A chain of indoor drift tracks wants a standard-size digital steering servo for the 1/10 cars it hires out. Hire drivers hit walls, leave the wheels jammed against kerbs and run through dust and mop water. One mechanic keeps each fleet going, so he has to be able to reach the gears with ordinary hand drivers. We'd make 1,500 a year. It's a premium product: feel and long life come before price, but I don't want money spent where nobody benefits.

It runs on a two-cell pack, 7.4 V nominal and 8.4 V full, and should draw about 24 W at stall on 7.4 V. At that voltage I want at least 0.9 N m of stall torque and 60° in 0.08 s or better, with at least ±55° of steering on command. On a 20 mm horn it must hold a steady 1.4 kg of side push. Everything from the gears to the ends of travel has to stand 1.23 N m at the output. Free play at the horn should be half a degree at most. Keep it under 85 g, and under 46 mm high including the output spline.

The car gives us a space of 41 x 21 mm for the body, with a gap for the lead low down at the output end. The four fixings are on 48 x 10 mm, and the output sits 10 mm off the body's centre. Horns are the 25-tooth kind, 5.95 mm across, with an M3 screw. The plug is the usual JR three-pin at 2.54 mm pitch, good for 3.5 A. We're a small precision shop with printers, lathes, presses, gear cutting, grinding and CNC mills. Outside we can get castings, plastics, rubber, sheet metal, heat treatment, plating and assembled electronics.

## Design

**1. What the horn asks for**

The steady push of 1.4 kg at 20 mm is 1.4 × 9.81 × 0.02 = 0.27 N m. The proof load of 1.23 N m is 62 N at the same radius. A move of 60° in 0.08 s is 125 rpm. Strength is set by the proof load, heat by the steady push.

**2. A motor, and the window it leaves for the ratio**

I choose a coreless brushed motor, 17 mm across and 20 mm long: 32,000 rpm, 7.4 mN m and 3.4 A at stall. Its light rotor suits constant counter-steering. A brushless motor would have no brushes to wear, but needs six power transistors instead of four on a very small board.

- With 0.07 ohm in the bridge, stall current is 7.4 / 2.25 = 3.3 A, or 24 W.
- At 62% starting efficiency, 0.9 N m needs a ratio of at least 203:1.
- The speed target allows at most 32,000 / 125 = 256:1.

I take 231:1, which gives 1.03 N m and, at no-load speed, 0.072 s for 60°. A full pack could push 3.7 A, so the controller must limit current to 3.5 A. That suits the plug and gives 1.23 N m at 70% running efficiency.

**3. Four stages in a narrow case**

The gear room is 17.7 mm wide, and the output wheel takes 17.1 mm of it. Three stages don't fit. With 10-tooth pinions, module 0.3 allows 55 teeth in that width, so 5.5 × 5.5 × 3.3 gives only 100:1.

The four spur stages are 10:50 and 12:48 at module 0.3, 10:35 at 0.4 and 10:33 at 0.5. The module grows with the load: the last mesh carries 1.23 / 0.00825 = 149 N over a 3.7 mm face. Pinions are shifted by +0.4 against undercut, and wheels by -0.4 to keep the centre distances.

Wheels and pinions are case-hardened 16MnCr5. The motor pinion is 42CrMo4, soft enough for the motor's knurled shaft to bite. The output gear is stainless 420 with hardened teeth.

**4. Two pins and a bridge**

The first and third gears share a pin between motor and output. The second gear turns directly above the motor pinion, so its pin can't reach the deck. Held in the cover alone, that pin would stand in 1.7 mm of seat with a tooth force 7.35 mm away. Instead a small aluminium bridge spans the motor pinion and holds the pin's lower end. The second wheel is a bell that turns over the bridge.

The centre pin is 1.98 mm thick. At the proof load, with the gears' losses added, the tangential tooth forces bend it with about 430 N mm, or 570 MPa, which hardened 420 bears, as it yields at some 1,300 MPa. A 1.5 mm pin would see 1,300 MPa.

**5. An output that takes side loads**

One ball bearing, 6 x 10 x 3, sits in the cover. The other, 5 x 11 x 3, sits inside the output gear on a hollow post of the deck. Placing it there saves the height of a bearing below the gear and leaves a way through for the sensor shaft.

The bearing centres are 8.4 mm apart. With 61.5 N at the spline's tip, and tooth and horn forces in their worst directions:

- upper bearing: 114 + 43 = 157 N, against a static rating of 218 N
- lower bearing: 53 + 116 = 169 N, against 280 N

The post sees 169 × 3.4 = 575 N mm at its foot, about 33 MPa.

**6. Knowing the angle, and ending it**

A 220° potentiometer under the deck reads the output itself, so gear play doesn't enter the reading. A magnetic sensor wouldn't wear, but would need its own board there. An acetal coupler with crush ribs takes up play and fits only one way round.

A steel pin in the output wheel meets the ends of a track in the cover at ±90°, inside the sensor's travel. At 5.8 mm radius the proof load is 212 N, which bends the pin to about 325 MPa. Commands stop at ±62°.

**7. A case that carries heat and keeps out water**

The case is four milled 6061-T6 sections: bottom cover, middle case, gear deck and gear cover. Moulded plastic would hold in the motor's heat. Die casting would need four dies for 1,500 sets a year, and its bearing and pin seats would still be milled.

The motor stands in a pocket with 0.1 mm a side. At 0.8 A its winding loses 0.8² × 2.18 = 1.4 W. Over about 0.0058 m² of case at 10 W/m²K, that is a rise of some 24 K, before the board's own heat and the winding's rise above the case.

Silicone gaskets are squeezed from 0.5 to 0.4 mm, while lands inside them meet metal to metal. O-rings seal the shaft and the bottom screws. The top screws seal on their seats and in thread lock.

**8. Board and wires**

One board lies under the bay, cut out round the motor. A 2.5 mm gap pad, squeezed to 2.1 mm, presses it on its ledges and leads heat to the bottom cover. Two wires go to the motor and three to the potentiometer, with slack to lift the board out. The three-core lead leaves through a rubber grommet. None of the wires crosses a moving joint.

**Making the pieces**

- **Case sections and bridge:** milled in two set-ups. In cover and deck, one set-up cuts the gear-side bores from one zero, which keeps the axes true. The case sections are anodised.
- **Gears:** turned and hobbed. Each compound gear is a pinion with shortened teeth pressed into a toothed hole in its wheel, because a hob can't run out against a larger wheel. Its bore is lapped after hardening and pressing, to at most 0.01 mm over its pin.
- **Pins:** turned and ground. The two gear pins stand in knurled brass inserts.
- **Gaskets and badge:** laser-cut. The gasket's web is only 0.8 mm wide.
- **Grommet and coupler:** moulded, in rubber and acetal.
- **Bought:** motor, potentiometer, bearings, screws, O-rings, shims, gap pad, plug, extension lead.
- **Control board:** FR4, ordered assembled.

**Assembly and service**

1. Press the compound gears together, then lap and wash their bores. Press the pinion onto the motor, and the inserts and pins into their seats. Press stop pin, coupler and then the lower bearing into the output gear. Put the shaft seal and then the upper bearing into the cover.
2. Screw the potentiometer under the deck. Add the first gear, motor and bridge; two screws hold both motor and bridge.
3. Lower the deck into the middle case. Fit the second gear, output gear and third gear, then grease them.
4. Close the cover with four M2 x 16 screws.
5. Turn the case over, fit board and grommet, solder the five inner wires, and close the bottom.

For service, with the servo out of the car and its horn off, four screws free the cover. The third gear lifts out first, then the output and second gears. The first gear comes out once the bridge is off.

**Check against the brief**

- **Stall torque, 0.9 N m:** 1.03 N m calculated; to be tested, since it rests on the starting efficiency.
- **60° in 0.08 s:** 0.072 s at no-load speed, but about 0.1 s from rest, so likely missed: with half the 2.5 g rotor at 7 mm radius, its time constant is 0.028 s. It needs a motor with much less inertia, as more torque at the same speed would draw more than 24 W, then tests with load and acceleration.
- **±55° on command:** the mechanism allows ±90°; the ±62° is set in firmware that is still to be written, so to be tested.
- **Steady 1.4 kg at 20 mm:** 0.28 N m calculated at 0.8 A, against 0.27 N m needed. The margin is thin, so current and temperature are to be tested.
- **1.23 N m at the output:** to be tested. The upper bearing has the smallest worked margin, 1.4, and I estimate flank pressure at up to 1,550 MPa. Case-hardened teeth bear about 1,500 MPa lastingly, and the output wheel's hardened 420 bears less, so tooth life under repeated stalls has to be worked out.
- **Half a degree of play:** 0.49° calculated. The teeth give 0.22°, up to 0.01 mm of play on the pins 0.12°, and the bearings about 0.15°. Reamed bores, with up to 0.03 mm on the pins, would give 0.35° there and 0.72° in all, so the bores are lapped. That leaves almost no margin, so the play at the horn and the free turning of the greased gears are to be tested.
- **24 W at stall:** met, 24 W.
- **Space and height:** met, 40 x 20.5 mm and 41.8 mm high. The grommet is 7.2 mm wide and reaches 7.1 mm above the underside; the buyer has to give the lead gap's size.
- **Fixings, horn and plug:** met: 48 x 10 mm, output 10 mm off centre, 25 teeth on 5.95 mm, M3, JR at 2.54 mm and 3.5 A.
- **Under 85 g:** about 70 g estimated; to be weighed.
- **Dust and splashes:** to be tested.
- **Gears reached with hand drivers:** met, with a 1.5 mm hex driver for the cover and a cross-head for the bridge.
- **Premium price:** not costed.

The weak spots stay open. Brushes and potentiometer wear, so long life isn't shown until their rated hours are known, and the board's wires are soldered. There is no clutch, so crash shocks go into the teeth; a wall hit's peak torque has to be worked out, and a servo saver fitted if it passes 1.23 N m. A long stall relies on firmware to spare the winding, whose heat capacity must set the time limit. The lead has only about 50 mm between grommet and plug, too little for some cars, so a 200 mm JR extension good for 3.5 A is to be packed with each servo, but isn't in the model yet. It adds a plug joint that has to be kept dry.

design.py (build123d, millimetres) builds the pieces and their assembly, and ends with product, the parts list, where each made piece names the folder of its shop programs. Its other words: bodies: what moves as one, the first standing still; joins: how the copies of a body hold; joints: a tree, each at 0 in the pose drawn; stops: copies that meet at the end of a range; couples: gears, screws, belts and cables; cables: drawn only; order: each copy with the way it comes from, and how far; show: about six seconds of the product at work; part_of: the larger machine; yearly: how many are made in a year; spec: the ratings, loads, sizes and flows of such a product; drives: what moves each axis; tools: tool points with their payload. Part 1 of 2:

FILE: design.py
"""Standard-size digital steering servo in a milled aluminium case: coreless motor, four spur stages, potentiometer feedback."""
import math
from typing import NamedTuple

from build123d import *


# ---- Case stack. Its four sections share one origin, in the middle of the underside.
BODY_L, BODY_W, CORNER_R = 40, 20.5, 1.5
EDGE, LEAD_IN, BLEND = 0.15, 0.3, 0.2  # edge break, lead-in chamfer, radius at the foot of each step
BOTTOM_H, CASE_H, DECK_H, JOINT_GAP = 1.8, 18.9, 1.7, 0.4
CASE_Z0 = BOTTOM_H + JOINT_GAP
CASE_Z1 = CASE_Z0 + CASE_H
DECK_Z0 = CASE_Z1 + JOINT_GAP
DECK_Z1 = DECK_Z0 + DECK_H
COVER_Z0 = DECK_Z1 + JOINT_GAP
GASKET_T, GASKET_W = 0.5, 0.8  # squeezed by a fifth into the joint gap, where it spreads until it is flush
LAND_INSET = 0.9  # the lands inside each gasket meet metal to metal
GASKET_GRIP = 0.15  # each gasket is cut this much small a side, and stretched round its land before the joint is shut
REGISTER_PLAY = 0.05  # a side, on lips and spigots

# ---- Gear cover
SHOULDER_Z, CROWN_Z, PAD_Z = 33.7, 35.3, 35.8
CROWN_W, CROWN_END_X, CROWN_BOW_R, CROWN_CORNER_R, CROWN_EDGE = 18.6, -16.1, 45, 2, 0.3
PAD_X, PAD_CORNER_R, SADDLE_EDGE_X = -1.2, 1.5, (-1.3, 6.5)
BOSS_STEPS = [(13.6, 37.1, 0.5), (11.6, 37.9, 0.3)]  # diameter, top, chamfer
BOSS_Z, BOSS_HOLE = BOSS_STEPS[-1][1], 6.7
TAB_SPAN, TAB_Z0, TAB_T = 54.2, 26.1, 2.5
TAB_Z1 = TAB_Z0 + TAB_T
MOUNT_X, MOUNT_Y, MOUNT_D, MOUNT_SLOT = 48, 10, 4.5, 3  # standard servo mounting pattern
BADGE_X, BADGE_L, BADGE_W, BADGE_R, BADGE_T, BADGE_PLAY = -8.2, 12, 16, 1, 0.3, 0.15

# ---- Screws
SCREW_X, SCREW_Y = 35, 15.6
SCREW_D, SCREW_PITCH, SCREW_HOLE = 2, 0.4, 2.2
TOP_SCREW_L, TOP_HEAD_D, TOP_HEAD_H, COUNTERBORE_D, COUNTERBORE_H = 16, 3.8, 2, 4.1, 2.1
BOTTOM_SCREW_L, BOTTOM_HEAD_D, BOTTOM_HEAD_RIM, COUNTERSINK_D = 6, 3.8, 0.1, 4.1
TOP_THREAD, BOTTOM_THREAD, DRILL_PAST = 6.6, 5, 1.2  # depths in the middle case
SMALL_D, SMALL_PITCH, SMALL_L, SMALL_HOLE, SMALL_HEAD_D, SMALL_HEAD_H = 1.6, 0.35, 4, 1.8, 3.2, 1.3  # motor and sensor screws
SCREW_SEAL_CORD, SCREW_SEAL_H = 0.5, 0.4  # an O-ring under each bottom screw, free and squeezed; the top screws seal on their whole seats, in thread lock
BOTTOM_SEAL_D, BOTTOM_SEAL_Z = 3, 1.3  # the O-rings' recesses
SOCKET_AF, SOCKET_H, SOCKET_MOUTH_D, HEAD_EDGE_R = 1.5, 1.1, 2, 0.3
CROSS_L, CROSS_W, CROSS_H, PAN_R = 1.8, 0.45, 0.8, 0.6
CORNERS = [(i * SCREW_X / 2, j * SCREW_Y / 2) for i in (-1, 1) for j in (-1, 1)]
HEAD_Z = SHOULDER_Z - COUNTERBORE_H


# ---- Gear train, 231:1
class Teeth(NamedTuple):
    module: float
    count: int
    shift: float
    thinned: float  # half the mesh's backlash
    angle: float = 20

    @property
    def tip_d(self):
        return self.module * (self.count + 2 + 2 * self.shift)

    @property
    def root_d(self):
        return self.module * (self.count - 2.5 + 2 * self.shift)


SHIFT = 0.4
MESHES = [(0.3, 10, 50, 0.03), (0.3, 12, 48, 0.03), (0.4, 10, 35, 0.024), (0.5, 10, 33, 0.02)]  # module, teeth, teeth, backlash
STAGES = [(Teeth(m, small, SHIFT, backlash / 2), Teeth(m, large, -SHIFT, backlash / 2)) for m, small, large, backlash in MESHES]
(MOTOR_PINION, FIRST_WHEEL), (FIRST_PINION, SECOND_WHEEL), (SECOND_PINION, THIRD_WHEEL), (THIRD_PINION, OUTPUT_WHEEL) = STAGES
STEPS = [wheel.count / pinion.count for pinion, wheel in STAGES]
CENTRES = [pinion.module * (pinion.count + wheel.count) / 2 for pinion, wheel in STAGES]
OUTPUT_X = 10
CENTRE_X = OUTPUT_X - CENTRES[3]
MOTOR_X = CENTRE_X - CENTRES[0]
FIRST_TURN = 180 / FIRST_PINION.count  # these bring the first gear and the motor pinion into mesh at neutral
MOTOR_TURN = 180 / MOTOR_PINION.count - FIRST_TURN * STEPS[0]
GEAR_ROOM = 0.3  # round tooth tips

# ---- Gear deck and pins
ROOM_L, ROOM_W, ROOM_Z = 37.7, 17.7, 30.8  # gear room in the cover
UPPER_ROOM_END_X, UPPER_ROOM_W, UPPER_ROOM_Z = -15.3, 15.2, 33.1
ROOF_END_X, ROOF_Z = 3.5, 34.5
FLOOR_Z, LIP_W, LIP_H, SPIGOT_H = 22.8, 0.75, 1, 1
PIN_HOLE, PIN_D, GEAR_BORE, PIN_END_PLAY, END_PLAY = 2, 1.98, 1.99, 0.2, 0.15  # the pins are ground, and the gears' bores are lapped to at most 0.01 over them
PIN_PRESS, PIN_FOOT_L = 0.02, 1.5  # each pin's foot is pressed into its lower insert; with teeth and bearings, 0.49 degrees of play are left at the horn
PIN_FOOT_D = PIN_HOLE + PIN_PRESS
INSERT_D, INSERT_L, INSERT_PROUD, INSERT_PRESS, INSERT_BOSS_D = 3.5, 1.7, 0.2, 0.02, 5.5
SHIM_D, SHIM_BORE, SHIM_T = 3, 2.05, 0.1
CENTRE_PIN_Z, SECOND_PIN_Z = 21.5, 25.5
INSERT_BOSS_Z = CENTRE_PIN_Z + INSERT_L - INSERT_PROUD
COVER_SEAT_Z = UPPER_ROOM_Z - INSERT_PROUD + INSERT_L
CENTRE_PIN_L, SECOND_PIN_L = (round(COVER_SEAT_Z - PIN_END_PLAY - z, 2) for z in (CENTRE_PIN_Z, SECOND_PIN_Z))
BRIDGE_L, BRIDGE_W, BRIDGE_FOOT, BRIDGE_SINK, BRIDGE_TOWER_D, BRIDGE_TUNNEL_W, BRIDGE_TUNNEL_H = 15.6, 7.4, 1, 0.5, 7.2, 4.2, 2.5
BRIDGE_Z = FLOOR_Z - BRIDGE_SINK
BRIDGE_H = SECOND_PIN_Z + INSERT_L - INSERT_PROUD - BRIDGE_Z

# ---- Compound gears: each pinion's shortened teeth are pressed into a toothed hole in its wheel
STUB_PRESS, STUB_ROOT_ROOM = 0.02, 0.2
STUB_RELIEF_D, STUB_RELIEF_L = 2.05, 1  # the bore is opened at the stub's end, where the wheel's grip closes it
FIRST_Z, FIRST_FACE, FIRST_L, FIRST_STUB_D = CENTRE_PIN_Z + INSERT_L, 1, 3.2, 3.9
GEARS_TOP_Z = COVER_SEAT_Z - INSERT_L - END_PLAY - SHIM_T
SECOND_Z, SECOND_FACE, SECOND_STUB_D = 24.9, 1.3, 4.4
SECOND_PINION_Z, BELL_D, BELL_BORE, BELL_WEB = SECOND_PIN_Z + INSERT_L, 9.8, 7.8, 2
SECOND_L = GEARS_TOP_Z - SECOND_PINION_Z
THIRD_Z, THIRD_FACE, THIRD_STUB_D = FIRST_Z + FIRST_L + SHIM_T, 2, 5.4
THIRD_L = GEARS_TOP_Z - THIRD_Z
MOTOR_PINION_Z, MOTOR_PINION_L, MOTOR_PINION_BORE = 22.5, 2, 1.45

# ---- Output
SPLINE_TEETH, SPLINE_D, SPLINE_ROOT_D, SPLINE_L, SPLINE_EDGE, TIP_Z = 25, 5.95, 5.35, 4, 0.5, 41.8  # 25T servo horn spline, 90 degree grooves
HORN_D, HORN_PITCH, HORN_THREAD, HORN_DRILL, HORN_MOUTH_D = 3, 0.5, 6, 7.5, 3.3  # M3 horn screw
UPPER_BEARING, LOWER_BEARING, RING_T, RING_GAP, RING_EDGE = (6, 10, 3), (5, 11, 3), 0.5, 0.05, 0.1  # MR106ZZ and 685: bore, outside, width
SEAT_PRESS, JOURNAL_SLIP = 0.012, 0.01  # outer rings are pressed in, N7; inner rings slide on, g6
UPPER_SEAT_D, LOWER_SEAT_D = UPPER_BEARING[1] - SEAT_PRESS, LOWER_BEARING[1] - SEAT_PRESS
UPPER_JOURNAL_D, LOWER_JOURNAL_D = UPPER_BEARING[0] - JOURNAL_SLIP, LOWER_BEARING[0] - JOURNAL_SLIP
UPPER_BEARING_Z, OUTPUT_Z = UPPER_ROOM_Z, 24.7  # a stall puts up to 160 N on the upper bearing and 170 N on the lower; their static ratings are 218 and 280 N
SEAT_MOUTH_D = 10.7  # the way to the upper seat is bored wider, so that the seat begins at one level all round
OUTPUT_WHEEL_Z, OUTPUT_FACE, OUTPUT_HUB_D, OUTPUT_NECK_D, OUTPUT_PLAY = 26.6, 3.7, 13, 6.6, 0.1
RELIEF_D, RELIEF_H, POST_D = 8.4, 0.25, 5.8
POST_Z = OUTPUT_Z + LOWER_BEARING[2] - OUTPUT_PLAY
SEAL_CORD, SEAL_RECESS_D, SEAL_RECESS_H = 1, 7.7, 1.3
SEAL_Z = UPPER_BEARING_Z + UPPER_BEARING[2]
TRAVEL, STOP_R, STOP_D, STOP_PRESS, STOP_L, STOP_SINK, TRACK_W, TRACK_Z = 90, 5.8, 2, 0.025, 4.3, 2, 2.5, 32.9
STOP_Z = OUTPUT_WHEEL_Z + OUTPUT_FACE - STOP_SINK
COUPLER_D, COUPLER_TAIL_D, COUPLER_TAIL_X, COUPLER_END_X = 4.4, 2.5, -1.7, -2.4  # pear-shaped, so that it fits its pocket one way round
COUPLER_H, COUPLER_PRESS, BLADE_PLAY = 2, 0.02, 0.1
COUPLER_FLANK = math.acos((COUPLER_D - COUPLER_TAIL_D) / 2 / COUPLER_TAIL_X)  # the way its straight flanks face
RIB_R, RIB_X, RIB_PITCH, RIB_PRESS = 0.3, -1.3, 1.4, 0.05  # crush ribs take all play out of the sensor's drive
COUPLER_Z = OUTPUT_Z + LOWER_BEARING[2] + RELIEF_H

# ---- Motor and potentiometer
MOTOR_D, MOTOR_L, MOTOR_SHAFT, MOTOR_PILOT_D, MOTOR_PILOT_H, MOTOR_HOLES, MOTOR_THREAD = 17, 20, 1.5, 5, 1, 12, 3
MOTOR_POCKET_D, BRUSH_CAP_D, BRUSH_CAP_L = 17.2, 16.4, 3
MOTOR_TAG_Y, MOTOR_TAG_L, MOTOR_TAG_W, MOTOR_TAG_T = 1.3, 1.3, 1.4, 0.3  # solder tags, out of the side of the brush cap
MOTOR_TAG_X, MOTOR_TAG_Z = MOTOR_X + MOTOR_D / 2 + MOTOR_TAG_L, CASE_Z1 - MOTOR_L + BRUSH_CAP_L / 2
VOLTS, FULL_VOLTS, BRIDGE_OHMS, LIMIT_AMPS, LASTING_AMPS = 7.4, 8.4, 0.07, 3.5, 0.8  # the bridge: two MOSFETs, the shunt and their copper
MOTOR_RPM, MOTOR_STALL, MOTOR_AMPS = 32000, 0.0074, 3.4  # stall torque in N m
EFFICIENCY, STARTING_EFFICIENCY = 0.7, 0.62  # running in its grease; from rest under full load
CAN_WALL, CAN_CAP, COMMUTATOR_D, COMMUTATOR_L, WINDING_T, WINDING_L, AIR_GAP, UNIT_PLAY = 1, 1, 3, 2.6, 0.6, 12.2, 0.2, 0.03
MOTOR_SCREWS = [(MOTOR_X, j * MOTOR_HOLES / 2) for j in (-1, 1)]
POT_W, POT_H, POT_R, POT_PLAY, POT_SHAFT, POT_FLAT_X, POT_BORE = 10, 5, 1.5, 0.1, 3, 0.75, 3.2
POT_EAR_X, POT_EAR_Y, POT_EAR_W, POT_EAR_T = 1.5, 6.75, 3.2, 1.3  # two ears, off the middle so that it goes in one way round
POT_TAG_PITCH, POT_TAG_OUT, POT_TAG_L, POT_TAG_W, POT_TAG_T, POT_TAG_Z, POT_BASE = 2.5, 0.6, 2.5, 1, 0.3, -4, 1
POT_SCREWS = [(OUTPUT_X + POT_EAR_X, j * POT_EAR_Y) for j in (-1, 1)]
POT_Z = CASE_Z1 - POT_PLAY
SPIGOT_Z = CASE_Z1 - SPIGOT_H

# ---- Electronics bay, board and lead
BAY_X0, BAY_X1, BAY_W, BAY_CORNER, BAY_R, CUSP_R = -2.5, 18.85, 17.2, 22.6, 3.2, 0.5  # its cut corners lie on x + y = BAY_CORNER
UPPER_BAY_X0, UPPER_BAY_W, UPPER_BAY_Z = -8, 18, 5.5  # above the board's ledge
REBATE_W, BOARD_Z, BOARD_T, BOARD_PLAY = 18.6, 3, 1, 0.15
LEDGE_Z = BOARD_Z + BOARD_T
BOTTOM_LIP_H, BOTTOM_LIP_W, BOTTOM_LIP_Y, WELL_Z, MOTOR_WELL_D, MOTOR_WELL_Z = 0.6, 0.9, 6.1, 0.9, 17.4, 0.7
BOARD_PAD_X, BOARD_PAD_L, BOARD_PAD_W, BOARD_PAD_T = 6, 5.5, 16, 2.5  # under the bridge: 8 K/W to the bottom cover, and about 8 N on the board
TAG_ROOM = 0.6  # the board is notched round the motor's tags
LEAD_D, MOTOR_WIRE_D, POT_WIRE_D = 1.3, 0.8, 0.6
LEAD_Z = LEDGE_Z + LEAD_D / 2
LEAD_PADS = [(15.4, j * 1.9) for j in (1, 0, -1)]  # ground, supply, pulse
MOTOR_PADS = [(2.2, j * 3.6) for j in (1, -1)]
POT_PADS = [(12.7 + j * 1.4, -6.5) for j in (1, 0, -1)]  # 3.3 V, wiper, ground
LEAD_HOLE, MOTOR_HOLE, POT_HOLE = 1, 0.8, 0.6
NOTCH_W, NOTCH_Z, NOTCH_LEAD_IN, FLANGE_T, FLANGE_RIM, FLANGE_ROOM = 5.8, 6.4, 0.3, 0.8, 0.7, 0.4  # grommet seat
FLANGE_SEAT_Z = NOTCH_Z + FLANGE_RIM + FLANGE_ROOM
NOSE_L, NOSE_ROOT, NOSE_TIP, NOSE_R = 5.5, (6.6, 3.8), (6, 3), 0.8
GROMMET_HOLE, GROMMET_SLIT, GROMMET_SQUEEZE = 1.1, 0.4, 0.25  # it grips the lead, and is squeezed all round in its notch
PLUG_L, PLUG_W, PLUG_H, PLUG_PITCH = 14, 7.9, 2.6, 2.54  # JR servo plug
PLUG_KEY, PLUG_ENTRY, PLUG_SOCKET, PLUG_WINDOW, PLUG_WINDOW_X = 0.6, (2, 1.8), (6, 0.9), (3, 1.4, 0.8), 9  # entry and socket: depth, width
LEAD_WAY = [(37, -0.4, LEAD_Z, 2), (45, 0.8, LEAD_Z, 13), (53, 2.8, 4.4, 14), (65, 5.4, 2, 8)]  # x, y, z, heading; a short lead
MOTOR_LOOP, POT_LOOP = (5.5, 11.4, 6.5), (9, 1.5, 13)  # slack to lift the board out: x, z out and z back; x, y and z of the turn's centre
PLUG_AT, PLUG_HEADING = (76, 6.2), 0


def level(z):
    return Plane.XY.offset(z)


def polar(radius, angle):
    return radius * math.cos(angle), radius * math.sin(angle)


def rim(part, z):
    """The outer edges of the largest flat face at height z."""
    return part.faces().filter_by(Plane.XY).filter_by_position(Axis.Z, z - 0.01, z + 0.01).sort_by(SortBy.AREA)[-1].outer_wire().edges()


def circle_at(part, d, z):
    return [e for e in part.edges().filter_by(GeomType.CIRCLE) if abs(2 * e.radius - d) < 0.005 and abs(e.arc_center.Z - z) < 0.005]


# ---- Outlines

def body_outline(inset=0):
    with BuildSketch() as outline:
        RectangleRounded(BODY_L - 2 * inset, BODY_W - 2 * inset, CORNER_R - inset)
    return outline.sketch


def tab_outline():
    with BuildSketch() as outline:
        RectangleRounded(TAB_SPAN, BODY_W, CORNER_R)
        with GridLocations(MOUNT_X, MOUNT_Y, 2, 2):
            Circle(MOUNT_D / 2, mode=Mode.SUBTRACT)
        with GridLocations(TAB_SPAN, MOUNT_Y, 2, 2):
            Rectangle(TAB_SPAN - MOUNT_X, MOUNT_SLOT, mode=Mode.SUBTRACT)
    return outline.sketch


def crown_outline(pad=False):
    """The raised top, bowed at the motor end and round about the output; with pad, its part that carries the badge."""
    end = PAD_X if pad else OUTPUT_X
    with BuildSketch() as outline:
        with Locations((end, 0)):
            Rectangle(BODY_L, CROWN_W, align=(Align.MAX, Align.CENTER))
        with Locations((CROWN_END_X + CROWN_BOW_R, 0)):
            Circle(CROWN_BOW_R, mode=Mode.INTERSECT)
        fillet([v for v in outline.vertices() if v.X < BADGE_X and abs(v.Y) > 1], CROWN_CORNER_R)
        if pad:
            fillet(outline.vertices().group_by(Axis.X)[-1], PAD_CORNER_R)
        else:
            with Locations((OUTPUT_X, 0)):
                Circle(CROWN_W / 2)
    return outline.sketch


def badge_outline(play=0):
    with BuildSketch() as outline:
        RectangleRounded(BADGE_L - 2 * play, BADGE_W - 2 * play, BADGE_R - play)
    return outline.sketch


def room_outline(inset=0):
    with BuildSketch() as outline:
        SlotOverall(ROOM_L - 2 * inset, ROOM_W - 2 * inset)
    return outline.sketch


def upper_room_outline():
    end = CENTRE_X + UPPER_ROOM_W / 2
    with BuildSketch() as outline:
        with Locations(((UPPER_ROOM_END_X + end) / 2, 0)):
            SlotOverall(end - UPPER_ROOM_END_X, UPPER_ROOM_W)
    return outline.sketch


def roof_outline():
    """The hollow under the crown, round the rib that carries both pin seats."""
    with BuildSketch() as outline:
        add(upper_room_outline())
        with Locations((ROOF_END_X, 0)):
            Rectangle(BODY_L, BODY_W, align=(Align.MIN, Align.CENTER), mode=Mode.SUBTRACT)
        SlotCenterPoint((0, 0), (-MOTOR_X, 0), INSERT_BOSS_D, mode=Mode.SUBTRACT)
        fillet(outline.vertices().group_by(Axis.X)[-1], CORNER_R)
    return outline.sketch


def track_outline():
    """The stop pin meets its ends at full travel."""
    half = TRAVEL - math.degrees((TRACK_W - STOP_D - STOP_PRESS) / 2 / STOP_R)
    with BuildSketch() as outline:
        with BuildLine(mode=Mode.PRIVATE):
            arc = CenterArc((OUTPUT_X, 0), STOP_R, -half, 2 * half)
        SlotArc(arc, TRACK_W)
    return outline.sketch


def bay_outline(width=BAY_W, inset=0, start=BAY_X0):
    """The electronics bay, its corners cut back round the case screws."""
    half = [(start, width / 2), (BAY_CORNER - width / 2, width / 2), (BAY_X1, BAY_CORNER - BAY_X1)]
    with BuildSketch() as outline:
        Polygon(*[(x, -y) for x, y in half], *half[::-1], align=None)
        fillet(outline.vertices(), BAY_R)
        if inset:
            offset(amount=-inset)
    return outline.sketch


def cavity_outline():
    with BuildSketch() as outline:
        add(bay_outline())
        with Locations((MOTOR_X, 0)):
            Circle(MOTOR_POCKET_D / 2)
        with Locations((BAY_X0, 0)):
            Rectangle(BAY_R, BAY_W - 2 * BAY_R)
    return outline.sketch


def upper_bay_outline():
    return bay_outline(UPPER_BAY_W, start=UPPER_BAY_X0)


def clear_of_motor(bay):
    with BuildSketch() as outline:
        add(bay)
        with Locations((MOTOR_X, 0)):
            Circle(MOTOR_D / 2 + FLANGE_ROOM, mode=Mode.SUBTRACT)
        fillet([v for v in outline.vertices() if abs(math.hypot(v.X - MOTOR_X, v.Y) - MOTOR_D / 2 - FLANGE_ROOM) < 0.01 and abs(v.Y) > 1], CUSP_R)
    return outline.sketch


def spigot_outline():
    return clear_of_motor(bay_outline(UPPER_BAY_W, REGISTER_PLAY))


def grommet_seat_outline():
    """The room behind the end wall's notch for the grommet's inner flange."""
    with BuildSketch() as outline:
        with Locations((BAY_X1, 0)):
            RectangleRounded(BAY_R + FLANGE_T, NOTCH_W + 2 * (FLANGE_RIM + FLANGE_T), FLANGE_T, align=(Align.MAX, Align.CENTER))
    return outline.sketch


def board_outline():
    with BuildSketch() as outline:
        add(clear_of_motor(bay_outline(REBATE_W, BOARD_PLAY)))
        with Locations((BAY_X1 - FLANGE_T - FLANGE_ROOM, 0)):
            Rectangle(BODY_L, BODY_W, align=(Align.MIN, Align.CENTER), mode=Mode.SUBTRACT)
        with Locations((MOTOR_TAG_X + TAG_ROOM, 0)):
            RectangleRounded(MOTOR_D, 2 * (MOTOR_TAG_Y + TAG_ROOM) + MOTOR_WIRE_D, TAG_ROOM, align=(Align.MAX, Align.CENTER), mode=Mode.SUBTRACT)
    return outline.sketch


def bridge_outline(play=0):
    with BuildSketch() as outline:
        SlotOverall(BRIDGE_L - 2 * play, BRIDGE_W - 2 * play, rotation=90)
    return outline.sketch


def pot_outline(play=0):
    with BuildSketch() as outline:
        RectangleRounded(POT_W + 2 * play, POT_W + 2 * play, POT_R + play)
    return outline.sketch


def coupler_outline(press=0):
    with BuildSketch() as outline:
        ends = [(0, (COUPLER_D + press) / 2), (COUPLER_TAIL_X, (COUPLER_TAIL_D + press) / 2)]
        (x0, y0), (x1, y1) = [(x + polar(r, COUPLER_FLANK)[0], polar(r, COUPLER_FLANK)[1]) for x, r in ends]
        with BuildLine():
            ThreePointArc((x0, -y0), (ends[0][1], 0), (x0, y0))
            ThreePointArc((x1, y1), (COUPLER_TAIL_X - ends[1][1], 0), (x1, -y1))
            for side in (-1, 1):
                Line((x0, side * y0), (x1, side * y1))
        make_face()
    return outline.sketch


def blade_outline(play=0):
    """The sensor shaft's end. Its one flat faces the lead when the wiper is at mid-track."""
    with BuildSketch() as outline:
        Circle((POT_SHAFT + play) / 2)
        with Locations((POT_FLAT_X + play / 2, 0)):
            Rectangle(POT_SHAFT, 2 * POT_SHAFT, align=(Align.MIN, Align.CENTER), mode=Mode.SUBTRACT)
    return outline.sketch


def flank(teeth, d, thinned):
    """Half the angle that an involute tooth takes up at diameter d."""
    pressure = math.radians(teeth.angle)
    pitch_d = teeth.module * teeth.count
    there = math.acos(min(1, pitch_d * math.cos(pressure) / d))
    thick = teeth.module * (math.pi / 2 + 2 * teeth.shift * math.tan(pressure)) - thinned
    return thick / pitch_d + math.tan(pressure) - pressure - math.tan(there) + there


def teeth_outline(teeth, tip_d=None, root_d=None, thinner=0):
    """Spur teeth with rounded roots, the first on +x."""
    tip_d, root_d, pitch = tip_d or teeth.tip_d, root_d or teeth.root_d, 2 * math.pi / teeth.count
    foot_d = root_d + 0.4 * teeth.module
    start_d = max(foot_d, teeth.module * teeth.count * math.cos(math.radians(teeth.angle)))
    rise = [(d / 2, flank(teeth, d, teeth.thinned + thinner)) for d in (start_d, (start_d + tip_d) / 2, tip_d)]
    with BuildLine() as tooth:
        for side in (-1, 1):
            ThreePointArc(*[polar(r, side * half) for r, half in rise])
            if start_d > foot_d:
                Line(*[polar(d / 2, side * rise[0][1]) for d in (foot_d, start_d)])
        ThreePointArc(*[polar(tip_d / 2, side * rise[-1][1]) for side in (-1, 0, 1)])
        ThreePointArc(polar(foot_d / 2, rise[0][1]), polar(root_d / 2, pitch / 2), polar(foot_d / 2, pitch - rise[0][1]))
    with BuildSketch() as outline:
        make_face([edge.rotate(Axis.Z, 360 * k / teeth.count) for k in range(teeth.count) for edge in tooth.edges()])
    return outline.sketch


def toothed_hole(pinion, stub_d):
    return teeth_outline(pinion, stub_d - STUB_PRESS, pinion.root_d + STUB_ROOT_ROOM, STUB_PRESS)


def turned(points):
    """A half section (radius, z) for a revolve about z."""
    with BuildSketch(Plane.XZ) as section:
        Polygon(*points, align=None)
    return section.sketch


def tapped(d, pitch, thread, drilled):
    """Half section of a blind tapped hole, from z = 0 downward, with the drill's point."""
    core = (d - pitch) / 2
    return turned([(0, 0), (0, -drilled - core * math.tan(math.radians(20))), (core, -drilled), (core, -thread), (d / 2, -thread), (d / 2, 0)])


# ---- Case

def make_gear_cover():
    with BuildPart() as cover:
        extrude(level(TAB_Z0) * tab_outline(), TAB_T)
        chamfer(rim(cover, TAB_Z1), EDGE)
        extrude(level(COVER_Z0) * body_outline(), SHOULDER_Z - COVER_Z0)
        chamfer(rim(cover, COVER_Z0) + rim(cover, SHOULDER_Z), EDGE)
        with BuildPart(mode=Mode.PRIVATE) as tab_blend:
            with BuildSketch(level(TAB_Z1 - 1)):
                Rectangle(TAB_SPAN, TAB_SPAN)
            extrude(amount=1)
            extrude(level(TAB_Z1) * body_outline(), 1)
            fillet(tab_blend.faces().filter_by(Plane.XY).sort_by(Axis.Z)[1].inner_wires()[0].edges(), BLEND)
            with BuildSketch(level(TAB_Z0)):
                Rectangle(BODY_L + 3 * BLEND, BODY_W - 2 * (EDGE + BLEND))
            extrude(amount=2 * TAB_T, mode=Mode.INTERSECT)
        add(tab_blend.part)

        extrude(level(SHOULDER_Z) * crown_outline(), CROWN_Z - SHOULDER_Z)
        fillet(cover.faces().filter_by(Plane.XY).filter_by_position(Axis.Z, SHOULDER_Z - 0.01, SHOULDER_Z + 0.01)[0].inner_wires()[0].edges(), BLEND)
        # the saddle's long edges are broken; it is too narrow for a blend at the foot of pad and ring
        with BuildSketch(Plane.YZ.offset(SADDLE_EDGE_X[0])), Locations((0, CROWN_Z)), GridLocations(CROWN_W, 0, 2, 1):
            RegularPolygon(EDGE, 4)
        extrude(amount=SADDLE_EDGE_X[1] - SADDLE_EDGE_X[0], mode=Mode.SUBTRACT)
        with BuildPart() as pad:
            extrude(level(CROWN_Z) * crown_outline(pad=True), PAD_Z - CROWN_Z)
            chamfer(rim(pad, PAD_Z), CROWN_EDGE)
        with BuildPart() as boss:
            foot = CROWN_Z
            for d, top, edge in [(CROWN_W, PAD_Z, CROWN_EDGE), *BOSS_STEPS]:
                with BuildSketch(level(foot)), Locations(Location((OUTPUT_X, 0), 180)):
                    Circle(d / 2)
                extrude(amount=top - foot)
                chamfer(rim(boss, top), edge)
                if foot > CROWN_Z:
                    fillet(circle_at(boss, d, foot), BLEND)
                foot = top
        extrude(Pos(BADGE_X, 0, PAD_Z) * badge_outline(), -BADGE_T, mode=Mode.SUBTRACT)

        # gear rooms, stop track, bearing seat, seal recess and pin seats
        extrude(level(COVER_Z0) * room_outline(), ROOM_Z - COVER_Z0, mode=Mode.SUBTRACT)
        chamfer(cover.faces().sort_by(Axis.Z)[0].inner_wires()[0].edges(), LEAD_IN)
        extrude(level(ROOM_Z) * upper_room_outline(), UPPER_ROOM_Z - ROOM_Z, mode=Mode.SUBTRACT)
        extrude(level(UPPER_ROOM_Z) * roof_outline(), ROOF_Z - UPPER_ROOM_Z, mode=Mode.SUBTRACT)
        extrude(level(ROOM_Z) * track_outline(), TRACK_Z - ROOM_Z, dir=(0, 0, 1), mode=Mode.SUBTRACT)
        for d, top in ((SEAT_MOUTH_D, UPPER_BEARING_Z), (UPPER_SEAT_D, SEAL_Z), (SEAL_RECESS_D, SEAL_Z + SEAL_RECESS_H), (BOSS_HOLE, BOSS_Z)):
            with BuildSketch(level(ROOM_Z)), Locations((OUTPUT_X, 0)):
                Circle(d / 2)
            extrude(amount=top - ROOM_Z, mode=Mode.SUBTRACT)
        with Locations((OUTPUT_X, 0, UPPER_BEARING_Z)):
            Cone(UPPER_SEAT_D / 2 + LEAD_IN, UPPER_SEAT_D / 2, LEAD_IN, align=(Align.CENTER, Align.CENTER, Align.MIN), mode=Mode.SUBTRACT)
        with BuildSketch(level(UPPER_ROOM_Z)), Locations((CENTRE_X, 0), (MOTOR_X, 0)):
            Circle(INSERT_D / 2)
        extrude(amount=COVER_SEAT_Z - UPPER_ROOM_Z, mode=Mode.SUBTRACT)
        chamfer(circle_at(cover, INSERT_D, UPPER_ROOM_Z) + circle_at(cover, BOSS_HOLE, BOSS_Z), EDGE)

        with Locations(level(BOSS_Z)), Locations(CORNERS):
            CounterBoreHole(SCREW_HOLE / 2, COUNTERBORE_D / 2, BOSS_Z - HEAD_Z)
    return cover.part


def make_gear_deck():
    with BuildPart() as deck:
        extrude(level(DECK_Z0) * body_outline(), DECK_H)
        chamfer(rim(deck, DECK_Z0) + rim(deck, DECK_Z1), EDGE)
        # lands, locating lip and spigot, and all that they enclose
        extrude(level(CASE_Z1) * body_outline(LAND_INSET), COVER_Z0 - CASE_Z1)
        extrude(level(COVER_Z0) * room_outline(REGISTER_PLAY), LIP_H)
        chamfer(rim(deck, COVER_Z0 + LIP_H), EDGE)
        extrude(level(FLOOR_Z) * room_outline(REGISTER_PLAY + LIP_W), OUTPUT_Z - FLOOR_Z, mode=Mode.SUBTRACT)
        extrude(level(SPIGOT_Z) * spigot_outline(), SPIGOT_H)
        chamfer(rim(deck, SPIGOT_Z), LEAD_IN)
        extrude(Pos(OUTPUT_X, 0, SPIGOT_Z) * pot_outline(POT_PLAY), SPIGOT_H, mode=Mode.SUBTRACT)
        extrude(Pos(MOTOR_X, 0, BRIDGE_Z) * bridge_outline(), BRIDGE_SINK, mode=Mode.SUBTRACT)
        for x, d, top in ((OUTPUT_X, POST_D, OUTPUT_Z), (OUTPUT_X, LOWER_JOURNAL_D, POST_Z), (CENTRE_X, INSERT_BOSS_D, INSERT_BOSS_Z)):
            with BuildSketch(level(FLOOR_Z)), Locations((x, 0)):
                Circle(d / 2)
            extrude(amount=top - FLOOR_Z)
        chamfer(rim(deck, POST_Z), LEAD_IN)
        with Locations((CENTRE_X, 0, INSERT_BOSS_Z)):
            Hole(INSERT_D / 2, INSERT_BOSS_Z - CENTRE_PIN_Z)
        chamfer(circle_at(deck, INSERT_D, INSERT_BOSS_Z), EDGE)
        for d, places in ((POT_BORE, [(OUTPUT_X, 0)]), (MOTOR_PILOT_D, [(MOTOR_X, 0)]), (SMALL_HOLE, MOTOR_SCREWS), (SMALL_D, POT_SCREWS), (SCREW_HOLE, CORNERS)):
            with Locations(places):
                Hole(d / 2)
        chamfer(circle_at(deck, MOTOR_PILOT_D, CASE_Z1), LEAD_IN)
    return deck.part


def make_middle_case():
    with BuildPart() as case:
        extrude(level(CASE_Z0) * body_outline(), CASE_H)
        chamfer(rim(case, CASE_Z0) + rim(case, CASE_Z1), EDGE)
        # motor pocket, electronics bay, board rebate, grommet seat and screw threads
        extrude(level(CASE_Z0) * cavity_outline(), CASE_H, mode=Mode.SUBTRACT)
        extrude(level(UPPER_BAY_Z) * upper_bay_outline(), CASE_H, mode=Mode.SUBTRACT)
        chamfer(case.faces().sort_by(Axis.Z)[-1].inner_wires()[0].edges(), LEAD_IN)
        extrude(level(CASE_Z0) * bay_outline(REBATE_W), LEDGE_Z - CASE_Z0, mode=Mode.SUBTRACT)
        extrude(level(CASE_Z0) * grommet_seat_outline(), FLANGE_SEAT_Z - CASE_Z0, mode=Mode.SUBTRACT)
        with Locations((BODY_L / 2, 0, CASE_Z0)):
            Box(2 * BAY_R, NOTCH_W, NOTCH_Z - CASE_Z0, align=(Align.CENTER, Align.CENTER, Align.MIN), mode=Mode.SUBTRACT)
        with BuildSketch(Plane.YZ.offset(BAY_X1)), Locations((0, CASE_Z0)), GridLocations(NOTCH_W, 0, 2, 1):
            RegularPolygon(NOTCH_LEAD_IN, 4)
        extrude(amount=BAY_R, mode=Mode.SUBTRACT)
        for face, thread in ((level(CASE_Z1), TOP_THREAD), (Plane((0, 0, CASE_Z0), (1, 0, 0), (0, 0, -1)), BOTTOM_THREAD)):
            hole = revolve(tapped(SCREW_D, SCREW_PITCH, thread, thread + DRILL_PAST), Axis.Z, mode=Mode.PRIVATE)
            with Locations(face), Locations(CORNERS):
                add(hole, mode=Mode.SUBTRACT)
    return case.part


def make_bottom_cover():
    with BuildPart() as cover:
        extrude(body_outline(), BOTTOM_H)
        chamfer(rim(cover, 0) + rim(cover, BOTTOM_H), EDGE)
        # land, locating lips, wells under board and motor, countersinks and O-ring recesses
        extrude(level(BOTTOM_H) * body_outline(LAND_INSET), JOINT_GAP)
        extrude(level(CASE_Z0) * bay_outline(REBATE_W, REGISTER_PLAY), BOTTOM_LIP_H)
        chamfer(rim(cover, CASE_Z0 + BOTTOM_LIP_H), LEAD_IN)
        with BuildSketch(level(CASE_Z0)):
            Rectangle(BODY_L, 2 * BOTTOM_LIP_Y)
        extrude(amount=BOTTOM_LIP_H, mode=Mode.SUBTRACT)
        extrude(level(WELL_Z) * bay_outline(REBATE_W, BOTTOM_LIP_W), BOARD_Z, mode=Mode.SUBTRACT)
        with BuildSketch(level(MOTOR_WELL_Z)), Locations((MOTOR_X, 0)):
            Circle(MOTOR_WELL_D / 2)
        extrude(amount=BOARD_Z, mode=Mode.SUBTRACT)
        with Locations(Plane((0, 0, 0), (1, 0, 0), (0, 0, -1))), Locations(CORNERS):
            CounterSinkHole(SCREW_HOLE / 2, COUNTERSINK_D / 2, counter_sink_angle=90)
            Hole(BOTTOM_SEAL_D / 2, BOTTOM_SEAL_Z)
    return cover.part


def gasket_outline():
    with BuildSketch() as outline:
        add(body_outline(LAND_INSET + GASKET_GRIP - GASKET_W))
        add(body_outline(LAND_INSET + GASKET_GRIP), mode=Mode.SUBTRACT)
    return outline.sketch


def make_gasket():
    with BuildPart() as gasket:
        extrude(gasket_outline(), GASKET_T)
    return gasket.part


def make_badge():
    with BuildPart() as badge:
        extrude(badge_outline(BADGE_PLAY), BADGE_T)
    return badge.part


def wire_ways_outline():
    with BuildSketch() as outline:
        with GridLocations(LEAD_D, 0, 3, 1):
            Circle(GROMMET_HOLE / 2)
        Rectangle(2 * LEAD_D, GROMMET_SLIT)
    return outline.sketch


def make_grommet():
    """Its origin is on the lead's axis, at the outside of the end wall."""
    wall, foot = BODY_L / 2 - BAY_X1, CASE_Z0 - GROMMET_SQUEEZE - LEAD_Z
    across = lambda x: Plane((x, 0, 0), (0, 1, 0), (1, 0, 0))
    with BuildPart() as grommet:
        for x, size in ((FLANGE_T, NOSE_ROOT), (NOSE_L, NOSE_TIP)):
            with BuildSketch(across(x)):
                RectangleRounded(*size, NOSE_R)
        loft()
        # the neck is squeezed into the notch, and a flange stands on each side of the wall
        with BuildSketch(across(-wall)), Locations((0, foot)):
            Rectangle(NOTCH_W + 2 * GROMMET_SQUEEZE, NOTCH_Z - CASE_Z0 + 2 * GROMMET_SQUEEZE, align=(Align.CENTER, Align.MIN))
        extrude(amount=wall)
        for x in (-wall - FLANGE_T, 0):
            with BuildSketch(across(x)) as flange:
                with Locations((0, foot)):
                    Rectangle(NOTCH_W + 2 * FLANGE_RIM, NOTCH_Z + FLANGE_RIM - CASE_Z0 + GROMMET_SQUEEZE, align=(Align.CENTER, Align.MIN))
                fillet(flange.vertices().group_by(Axis.Y)[-1], NOSE_R)
            extrude(amount=FLANGE_T)
        extrude(across(NOSE_L) * wire_ways_outline(), -2 * NOSE_L, mode=Mode.SUBTRACT)
    return grommet.part


# ---- Gear train

def make_pin_bridge():
    """Carries the second pin over the motor pinion"""
    with BuildPart() as bridge:
        extrude(bridge_outline(REGISTER_PLAY / 2), BRIDGE_FOOT)
        chamfer(rim(bridge, 0), EDGE)
        Cylinder(BRIDGE_TOWER_D / 2, BRIDGE_H, align=(Align.CENTER, Align.CENTER, Align.MIN))
        with BuildSketch():
            Rectangle(BRIDGE_L, BRIDGE_TUNNEL_W)
            with Locations((CENTRE_X - MOTOR_X, 0)):
                Circle(FIRST_WHEEL.tip_d / 2 + GEAR_ROOM)
        extrude(amount=BRIDGE_TUNNEL_H, mode=Mode.SUBTRACT)
        with Locations((0, 0, BRIDGE_H)):
            Hole(INSERT_D / 2, INSERT_L - INSERT_PROUD)
        chamfer(circle_at(bridge, INSERT_D, BRIDGE_H) + circle_at(bridge, BRIDGE_TOWER_D, BRIDGE_H), EDGE)
        with GridLocations(0, MOTOR_HOLES, 1, 2):
            Hole(SMALL_HOLE / 2)
    return bridge.part


def make_pin_insert():
    """A fine straight knurl on its outside bites into the seat"""
    with BuildPart() as insert:
        Cylinder((INSERT_D + INSERT_PRESS) / 2, INSERT_L, align=(Align.CENTER, Align.CENTER, Align.MIN))
        chamfer(insert.edges().filter_by(GeomType.CIRCLE), EDGE)
        Hole(PIN_HOLE / 2)
    return insert.part


def gear_pin(length):
    with BuildPart() as pin:
        Cylinder(PIN_D / 2, length, align=(Align.CENTER, Align.CENTER, Align.MIN))
        Cylinder(PIN_FOOT_D / 2, PIN_FOOT_L, align=(Align.CENTER, Align.CENTER, Align.MIN))
        chamfer(rim(pin, 0) + rim(pin, length), LEAD_IN)
    return pin.part


def make_centre_pin():
    return gear_pin(CENTRE_PIN_L)


def make_second_pin():
    return gear_pin(SECOND_PIN_L)


def make_stop_pin():
    """Ground oversize: a stock dowel is too long, and wouldn't grip in the short hole."""
    with BuildPart() as pin:
        Cylinder((STOP_D + STOP_PRESS) / 2, STOP_L, align=(Align.CENTER, Align.CENTER, Align.MIN))
        chamfer(pin.edges().filter_by(GeomType.CIRCLE), LEAD_IN)
    return pin.part


def make_motor_pinion():
    with BuildPart() as pinion:
        extrude(teeth_outline(MOTOR_PINION), MOTOR_PINION_L)
        Hole(MOTOR_PINION_BORE / 2)
    return pinion.part


def pinion_blank(teeth, length, stub_d, stub_l):
    """Half section (radius, z) of a pinion, its stub at z = 0."""
    stub, tip = stub_d / 2, teeth.tip_d / 2
    return [(0, 0), (stub - EDGE, 0), (stub, EDGE), (stub, stub_l), (tip, stub_l), (tip, length - EDGE), (tip - EDGE, length), (0, length)]


def stub_pinion(teeth, length, stub_d, stub_l):
    with BuildPart() as pinion:
        revolve(turned(pinion_blank(teeth, length, stub_d, stub_l)), Axis.Z)
        extrude(teeth_outline(teeth, teeth.tip_d + teeth.thinned), length, mode=Mode.INTERSECT)
        Hole(GEAR_BORE / 2)
        Hole(STUB_RELIEF_D / 2, STUB_RELIEF_L)
    return pinion.part


def make_first_pinion():
    return stub_pinion(FIRST_PINION, FIRST_L, FIRST_STUB_D, FIRST_FACE)


def make_second_pinion():
    return stub_pinion(SECOND_PINION, SECOND_L, SECOND_STUB_D, BELL_WEB)


def make_third_pinion():
    return stub_pinion(THIRD_PINION, THIRD_L, THIRD_STUB_D, THIRD_FACE)


def make_first_wheel():
    with BuildPart() as wheel:
        extrude(teeth_outline(FIRST_WHEEL), FIRST_FACE)
        extrude(toothed_hole(FIRST_PINION, FIRST_STUB_D), FIRST_FACE, mode=Mode.SUBTRACT)
    return wheel.part


def make_second_wheel():
    """A bell that turns over the pin bridge."""
    hollow = SECOND_PINION_Z - SECOND_Z
    with BuildPart() as wheel:
        extrude(teeth_outline(SECOND_WHEEL), SECOND_FACE)
        Cylinder(BELL_D / 2, hollow + BELL_WEB, align=(Align.CENTER, Align.CENTER, Align.MIN))
        chamfer(rim(wheel, hollow + BELL_WEB), LEAD_IN)
        Hole(BELL_BORE / 2, hollow)
        extrude(level(hollow) * toothed_hole(SECOND_PINION, SECOND_STUB_D), BELL_WEB, mode=Mode.SUBTRACT)
    return wheel.part


def make_third_wheel():
    with BuildPart() as wheel:
        extrude(teeth_outline(THIRD_WHEEL), THIRD_FACE)
        extrude(toothed_hole(THIRD_PINION, THIRD_STUB_D), THIRD_FACE, mode=Mode.SUBTRACT)
    return wheel.part


def output_blank():
    """Half section (radius, z) of the output gear's outside, from the hub up to the spline's tip."""
    hub, wheel, neck, seat, spline = OUTPUT_HUB_D / 2, OUTPUT_WHEEL.tip_d / 2, OUTPUT_NECK_D / 2, UPPER_JOURNAL_D / 2, SPLINE_D / 2
    under, shoulder, tip = OUTPUT_WHEEL_Z - OUTPUT_Z, UPPER_BEARING_Z - OUTPUT_PLAY - OUTPUT_Z, TIP_Z - OUTPUT_Z
    return [(0, 0), (hub, 0), (hub, under), (wheel, under), (wheel, under + OUTPUT_FACE), (neck, under + OUTPUT_FACE), (neck, shoulder), (seat, shoulder),
            (seat, tip - SPLINE_L - LEAD_IN), (spline, tip - SPLINE_L), (spline, tip - SPLINE_EDGE), (spline - SPLINE_EDGE, tip), (0, tip)]


def spline_groove():
    """A vee that opens toward +x from its root on the z axis, and runs out below z = 0."""
    depth = (SPLINE_D - SPLINE_ROOT_D) / 2 + REGISTER_PLAY
    with BuildPart(mode=Mode.PRIVATE) as groove:
        with BuildSketch():
            Polygon((0, 0), (depth, -depth), (depth, depth), align=None)
        extrude(amount=SPLINE_L + EDGE)
        with BuildSketch():
            Polygon((0, 0), (depth, -depth), (depth, 0), align=None)
        revolve(axis=Axis.X, revolution_arc=180)
    return groove.part


def make_output_gear():
    tip = TIP_Z - OUTPUT_Z
    with BuildPart() as gear:
        revolve(turned(output_blank()), Axis.Z)
        with BuildSketch(level(OUTPUT_WHEEL_Z - OUTPUT_Z)):
            Circle(OUTPUT_WHEEL.tip_d)
            add(teeth_outline(OUTPUT_WHEEL, OUTPUT_WHEEL.tip_d + OUTPUT_WHEEL.thinned), mode=Mode.SUBTRACT)
        extrude(amount=OUTPUT_FACE, mode=Mode.SUBTRACT)
        groove = spline_groove()
        with Locations(level(tip - SPLINE_L)), PolarLocations(SPLINE_ROOT_D / 2, SPLINE_TEETH):
            add(groove, mode=Mode.SUBTRACT)
        revolve(Pos(0, 0, tip) * tapped(HORN_D, HORN_PITCH, HORN_THREAD, HORN_DRILL), Axis.Z, mode=Mode.SUBTRACT)
        chamfer(circle_at(gear, HORN_D, tip), (HORN_MOUTH_D - HORN_D) / 2)
        # lower bearing's seat, coupler pocket and stop pin's hole
        Hole(LOWER_SEAT_D / 2, LOWER_BEARING[2])
        chamfer(circle_at(gear, LOWER_SEAT_D, 0), LEAD_IN)
        Hole(RELIEF_D / 2, COUPLER_Z - OUTPUT_Z)
        extrude(level(COUPLER_Z - OUTPUT_Z) * coupler_outline(), COUPLER_H, mode=Mode.SUBTRACT)
        with BuildSketch(level(STOP_Z - OUTPUT_Z)), Locations((STOP_R, 0)):
            Circle(STOP_D / 2)
        extrude(amount=STOP_SINK, mode=Mode.SUBTRACT)
    return gear.part


def make_sensor_coupler():
    """Its tail is flattened, so that the gate's mark stands clear of the pocket."""
    with BuildPart() as coupler:
        with BuildSketch():
            add(coupler_outline(COUPLER_PRESS))
            with Locations((COUPLER_END_X, 0)):
                Rectangle(COUPLER_D, COUPLER_D, align=(Align.MAX, Align.CENTER), mode=Mode.SUBTRACT)
        extrude(amount=COUPLER_H)
        chamfer(rim(coupler, 0) + rim(coupler, COUPLER_H), EDGE)
        extrude(blade_outline(BLADE_PLAY), COUPLER_H, mode=Mode.SUBTRACT)
        chamfer([e for face in coupler.faces().filter_by(Plane.XY) for e in face.inner_wires()[0].edges()], EDGE)
        rib = revolve(turned([(0, 0), (RIB_R, 2 * RIB_R), (RIB_R, COUPLER_H - 2 * RIB_R), (0, COUPLER_H)]), Axis.Z, mode=Mode.PRIVATE)
        x, y = polar(COUPLER_D / 2 - RIB_X * math.cos(COUPLER_FLANK) + RIB_PRESS - RIB_R, COUPLER_FLANK)
        for at, across in ((RIB_X + x, 2 * y), (POT_FLAT_X - RIB_PRESS + RIB_R, RIB_PITCH)):
            with Locations((at, 0)), GridLocations(0, across, 1, 2):
                add(rib)
        with Locations((COUPLER_D / 2 + RIB_PRESS - RIB_R, 0)):
            add(rib)
    return coupler.part


# ---- Electronics

def make_control_board():
    with BuildPart() as board:
        extrude(board_outline(), BOARD_T)
        for d, places in ((LEAD_HOLE, LEAD_PADS), (MOTOR_HOLE, MOTOR_PADS), (POT_HOLE, POT_PADS)):
            with Locations(places):
                Hole(d / 2)
    return board.part


# ---- Bought parts

def make_board_pad():
    with BuildPart() as pad:
        Box(BOARD_PAD_L, BOARD_PAD_W, BOARD_PAD_T, align=(Align.CENTER, Align.CENTER, Align.MIN))
    return pad.part


def winding(gap=0):
    """The rotor's cup, grown by gap: outer and inner radius, and the heights of its underside, floor and rim."""
    outer, under = MOTOR_D / 2 - CAN_WALL - AIR_GAP, CAN_CAP + AIR_GAP + COMMUTATOR_L - MOTOR_L
    return outer + gap, outer - WINDING_T - gap, under - gap, under + CAN_CAP + gap, under + WINDING_L + gap


def make_motor_can():
    """Can, magnet and brush cap; its origin is on the front face."""
    r, shaft, brushes = MOTOR_D / 2, MOTOR_SHAFT / 2 + UNIT_PLAY, COMMUTATOR_D / 2 + AIR_GAP
    cap, seam = BRUSH_CAP_D / 2, BRUSH_CAP_L - MOTOR_L
    outer, inner, under, floor, top = winding(AIR_GAP)
    with BuildPart() as can:
        revolve(turned([(0, -MOTOR_L), (cap, -MOTOR_L), (cap, seam), (r, seam), (r, 0), (MOTOR_PILOT_D / 2, 0), (MOTOR_PILOT_D / 2, MOTOR_PILOT_H), (shaft, MOTOR_PILOT_H),
                        (shaft, floor), (inner, floor), (inner, top), (outer, top), (outer, under), (brushes, under), (brushes, CAN_CAP - MOTOR_L), (0, CAN_CAP - MOTOR_L)]), Axis.Z)
        chamfer(rim(can, 0) + rim(can, -MOTOR_L), LEAD_IN)
        with GridLocations(0, MOTOR_HOLES, 1, 2):
            Hole(SMALL_D / 2, MOTOR_THREAD)
        with Locations((r + MOTOR_TAG_L, 0, MOTOR_TAG_Z - CASE_Z1)), GridLocations(0, 2 * MOTOR_TAG_Y, 1, 2):
            Box(MOTOR_TAG_L + CAN_WALL, MOTOR_TAG_T, MOTOR_TAG_W, align=(Align.MAX, Align.CENTER, Align.CENTER))
    return can.part


def make_motor_rotor():
    """Shaft, commutator and ironless winding."""
    shaft, end, tip = MOTOR_SHAFT / 2, CAN_CAP + AIR_GAP - MOTOR_L, MOTOR_PINION_Z + MOTOR_PINION_L - CASE_Z1
    outer, inner, under, floor, top = winding()
    with BuildPart() as rotor:
        revolve(turned([(0, end), (COMMUTATOR_D / 2, end), (COMMUTATOR_D / 2, under), (outer, under), (outer, top), (inner, top), (inner, floor), (shaft, floor), (shaft, tip), (0, tip)]), Axis.Z)
        chamfer(rim(rotor, tip), BLEND)
    return rotor.part


def make_pot_body():
    """Its origin is on the face toward the deck."""
    with BuildPart() as pot:
        extrude(pot_outline(), -POT_H)
        with BuildSketch(level(SPIGOT_Z - POT_Z)), Locations((POT_EAR_X, 0)):
            SlotCenterToCenter(2 * POT_EAR_Y, POT_EAR_W, rotation=90)
            with GridLocations(0, 2 * POT_EAR_Y, 1, 2):
                Circle(SMALL_HOLE / 2, mode=Mode.SUBTRACT)
        extrude(amount=-POT_EAR_T)
        with Locations((-POT_W / 2, 0, POT_TAG_Z)), GridLocations(0, POT_TAG_PITCH, 1, 3):
            Box(2 * POT_TAG_OUT, POT_TAG_W, POT_TAG_T, align=(Align.CENTER, Align.CENTER, Align.MAX))
        with Locations((-POT_W / 2 - POT_TAG_OUT, 0, POT_TAG_Z)), GridLocations(0, POT_TAG_PITCH, 1, 3):
            Box(POT_TAG_T, POT_TAG_W, POT_TAG_L, align=(Align.CENTER, Align.CENTER, Align.MAX))
        Hole(POT_SHAFT / 2 + UNIT_PLAY, POT_H - POT_BASE)
    return pot.part


def make_pot_shaft():
    foot, shoulder = POT_BASE + POT_PLAY - POT_H, COUPLER_Z - BLEND - POT_Z
    with BuildPart() as shaft:
        with BuildSketch(level(foot)):
            Circle(POT_SHAFT / 2)
        extrude(amount=shoulder - foot)
        extrude(level(shoulder) * blade_outline(), COUPLER_H)
        chamfer(shaft.faces().sort_by(Axis.Z)[-1].edges(), LEAD_IN)
    return shaft.part

def ring(bore, outside, width, edge=0):
    with BuildPart() as part:
        Cylinder(outside / 2, width, align=(Align.CENTER, Align.CENTER, Align.MIN))
        Hole(bore / 2)
        if edge:
            chamfer(part.edges().filter_by(GeomType.CIRCLE), edge)
    return part.part


def make_inner_ring(bore, outside, width):
    return ring(bore, bore + 2 * RING_T, width, RING_EDGE)


def make_outer_ring(bore, outside, width):
    """Balls and shields are one with this ring"""
    return ring(bore + 2 * (RING_T + RING_GAP), outside, width, RING_EDGE)


def make_thrust_shim():
    return ring(SHIM_BORE, SHIM_D, SHIM_T)


def o_ring(bore, cord):
    with BuildPart() as seal:
        Torus((bore + cord) / 2, cord / 2)
    return seal.part


def make_shaft_seal():
    return o_ring(UPPER_BEARING[0], SEAL_CORD)


def make_screw_seal():
    return o_ring(SCREW_D, SCREW_SEAL_CORD)


def make_top_screw():
    with BuildPart() as screw:
        Cylinder(TOP_HEAD_D / 2, TOP_HEAD_H, align=(Align.CENTER, Align.CENTER, Align.MIN))
        Cylinder(SCREW_D / 2, TOP_SCREW_L, align=(Align.CENTER, Align.CENTER, Align.MAX))
        fillet(rim(screw, TOP_HEAD_H), HEAD_EDGE_R)
        chamfer(rim(screw, -TOP_SCREW_L), BLEND)
        with BuildSketch(level(TOP_HEAD_H)):
            RegularPolygon(SOCKET_AF / 2, 6, major_radius=False)
        extrude(amount=-SOCKET_H, mode=Mode.SUBTRACT)
        with Locations((0, 0, TOP_HEAD_H)):
            Cone(0, SOCKET_MOUTH_D / 2, SOCKET_MOUTH_D / 2, align=(Align.CENTER, Align.CENTER, Align.MAX), mode=Mode.SUBTRACT)
    return screw.part


def cross_recess(z):
    with BuildSketch(level(z)) as cross:
        Rectangle(CROSS_L, CROSS_W)
        Rectangle(CROSS_W, CROSS_L)
    return cross.sketch


def make_bottom_screw():
    head, shank = BOTTOM_HEAD_D / 2, SCREW_D / 2
    with BuildPart() as screw:
        revolve(turned([(0, -BOTTOM_SCREW_L), (shank - BLEND, -BOTTOM_SCREW_L), (shank, BLEND - BOTTOM_SCREW_L), (shank, shank - head - BOTTOM_HEAD_RIM), (head, -BOTTOM_HEAD_RIM), (head, 0), (0, 0)]), Axis.Z)
        extrude(cross_recess(0), -CROSS_H, mode=Mode.SUBTRACT)
    return screw.part


def make_small_screw():
    with BuildPart() as screw:
        Cylinder(SMALL_HEAD_D / 2, SMALL_HEAD_H, align=(Align.CENTER, Align.CENTER, Align.MIN))
        fillet(rim(screw, SMALL_HEAD_H), PAN_R)
        Cylinder(SMALL_D / 2, SMALL_L, align=(Align.CENTER, Align.CENTER, Align.MAX))
        chamfer(rim(screw, -SMALL_L), BLEND)
        extrude(cross_recess(SMALL_HEAD_H), -CROSS_H, mode=Mode.SUBTRACT)
    return screw.part


def make_plug():
    """Three crimped sockets in a housing whose two bevelled edges key it; the wires enter at x = 0."""
    with BuildPart() as plug:
        Box(PLUG_L, PLUG_W, PLUG_H, align=(Align.MIN, Align.CENTER, Align.MIN))
        chamfer(plug.edges().filter_by(Axis.X).group_by(Axis.Z)[0], PLUG_KEY)
        for x, (length, size) in ((0, PLUG_ENTRY), (PLUG_L, PLUG_SOCKET)):
            with Locations((x, 0, PLUG_H / 2)), GridLocations(0, PLUG_PITCH, 1, 3):
                Box(2 * length, size, size, mode=Mode.SUBTRACT)
        with Locations((PLUG_WINDOW_X, 0, PLUG_H)), GridLocations(0, PLUG_PITCH, 1, 3):
            Box(*PLUG_WINDOW, mode=Mode.SUBTRACT)
    return plug.part


UPSIDE_DOWN = (180, 0, 0)

if __name__ == "__main__":
    gasket, insert, shim, top_screw, bottom_screw, small_screw = make_gasket(), make_pin_insert(), make_thrust_shim(), make_top_screw(), make_bottom_screw(), make_small_screw()
    screw_seal = make_screw_seal()
    assembly = Compound(children=[
        Location((0, 0, 0)) * make_middle_case(),  # Middle case-1
        Location((0, 0, 0)) * make_gear_cover(),  # Gear cover-1
        Location((0, 0, 0)) * make_gear_deck(),  # Gear deck-1
        Location((0, 0, 0)) * make_bottom_cover(),  # Bottom cover-1
        *[Location((0, 0, z + (JOINT_GAP - GASKET_T) / 2)) * gasket for z in (BOTTOM_H, CASE_Z1, DECK_Z1)],  # Gasket
        Location((BADGE_X, 0, PAD_Z - BADGE_T)) * make_badge(),  # Badge-1
        *[Location((x, y, HEAD_Z)) * top_screw for x, y in CORNERS],  # Top screw
        *[Location((x, y, (COUNTERSINK_D - BOTTOM_HEAD_D) / 2 - BOTTOM_HEAD_RIM), UPSIDE_DOWN) * bottom_screw for x, y in CORNERS],  # Bottom screw
        *[Location((x, y, BOTTOM_SEAL_Z - SCREW_SEAL_H / 2)) * screw_seal for x, y in CORNERS],  # Screw seal
        Location((MOTOR_X, 0, CASE_Z1)) * make_motor_can(),  # Motor can-1
        Location((MOTOR_X, 0, CASE_Z1)) * make_motor_rotor(),  # Motor rotor-1
        Location((MOTOR_X, 0, MOTOR_PINION_Z), (0, 0, MOTOR_TURN)) * make_motor_pinion(),  # Motor pinion-1
        Location((MOTOR_X, 0, BRIDGE_Z)) * make_pin_bridge(),  # Pin bridge-1
        *[Location((x, y, BRIDGE_Z + BRIDGE_FOOT)) * small_screw for x, y in MOTOR_SCREWS],  # Small screw
        *[Location((x, y, SPIGOT_Z - POT_EAR_T), UPSIDE_DOWN) * small_screw for x, y in POT_SCREWS],  # Small screw
        Location((CENTRE_X, 0, CENTRE_PIN_Z)) * insert,  # Pin insert-1
        Location((MOTOR_X, 0, SECOND_PIN_Z)) * insert,  # Pin insert-2
        *[Location((x, 0, COVER_SEAT_Z - INSERT_L)) * insert for x in (CENTRE_X, MOTOR_X)],  # Pin insert
        Location((CENTRE_X, 0, CENTRE_PIN_Z)) * make_centre_pin(),  # Centre pin-1
        Location((MOTOR_X, 0, SECOND_PIN_Z)) * make_second_pin(),  # Second pin-1
        Location((CENTRE_X, 0, FIRST_Z), (0, 0, FIRST_TURN)) * make_first_wheel(),  # First wheel-1
        Location((CENTRE_X, 0, FIRST_Z), (0, 0, FIRST_TURN)) * make_first_pinion(),  # First pinion-1
        Location((MOTOR_X, 0, SECOND_Z)) * make_second_wheel(),  # Second wheel-1
        Location((MOTOR_X, 0, SECOND_PINION_Z)) * make_second_pinion(),  # Second pinion-1
        Location((CENTRE_X, 0, GEARS_TOP_Z - THIRD_FACE)) * make_third_wheel(),  # Third wheel-1
        Location((CENTRE_X, 0, GEARS_TOP_Z), UPSIDE_DOWN) * make_third_pinion(),  # Third pinion-1
        *[Location((x, 0, z)) * shim for x, z in ((CENTRE_X, FIRST_Z + FIRST_L), (CENTRE_X, GEARS_TOP_Z + END_PLAY), (MOTOR_X, GEARS_TOP_Z + END_PLAY))],  # Thrust shim
        Location((OUTPUT_X, 0, OUTPUT_Z)) * make_output_gear(),  # Output gear-1
        Location((OUTPUT_X + STOP_R, 0, STOP_Z)) * make_stop_pin(),  # Stop pin-1
        Location((OUTPUT_X, 0, COUPLER_Z)) * make_sensor_coupler(),  # Sensor coupler-1
        Location((OUTPUT_X, 0, UPPER_BEARING_Z)) * make_inner_ring(*UPPER_BEARING),  # Upper bearing inner ring-1
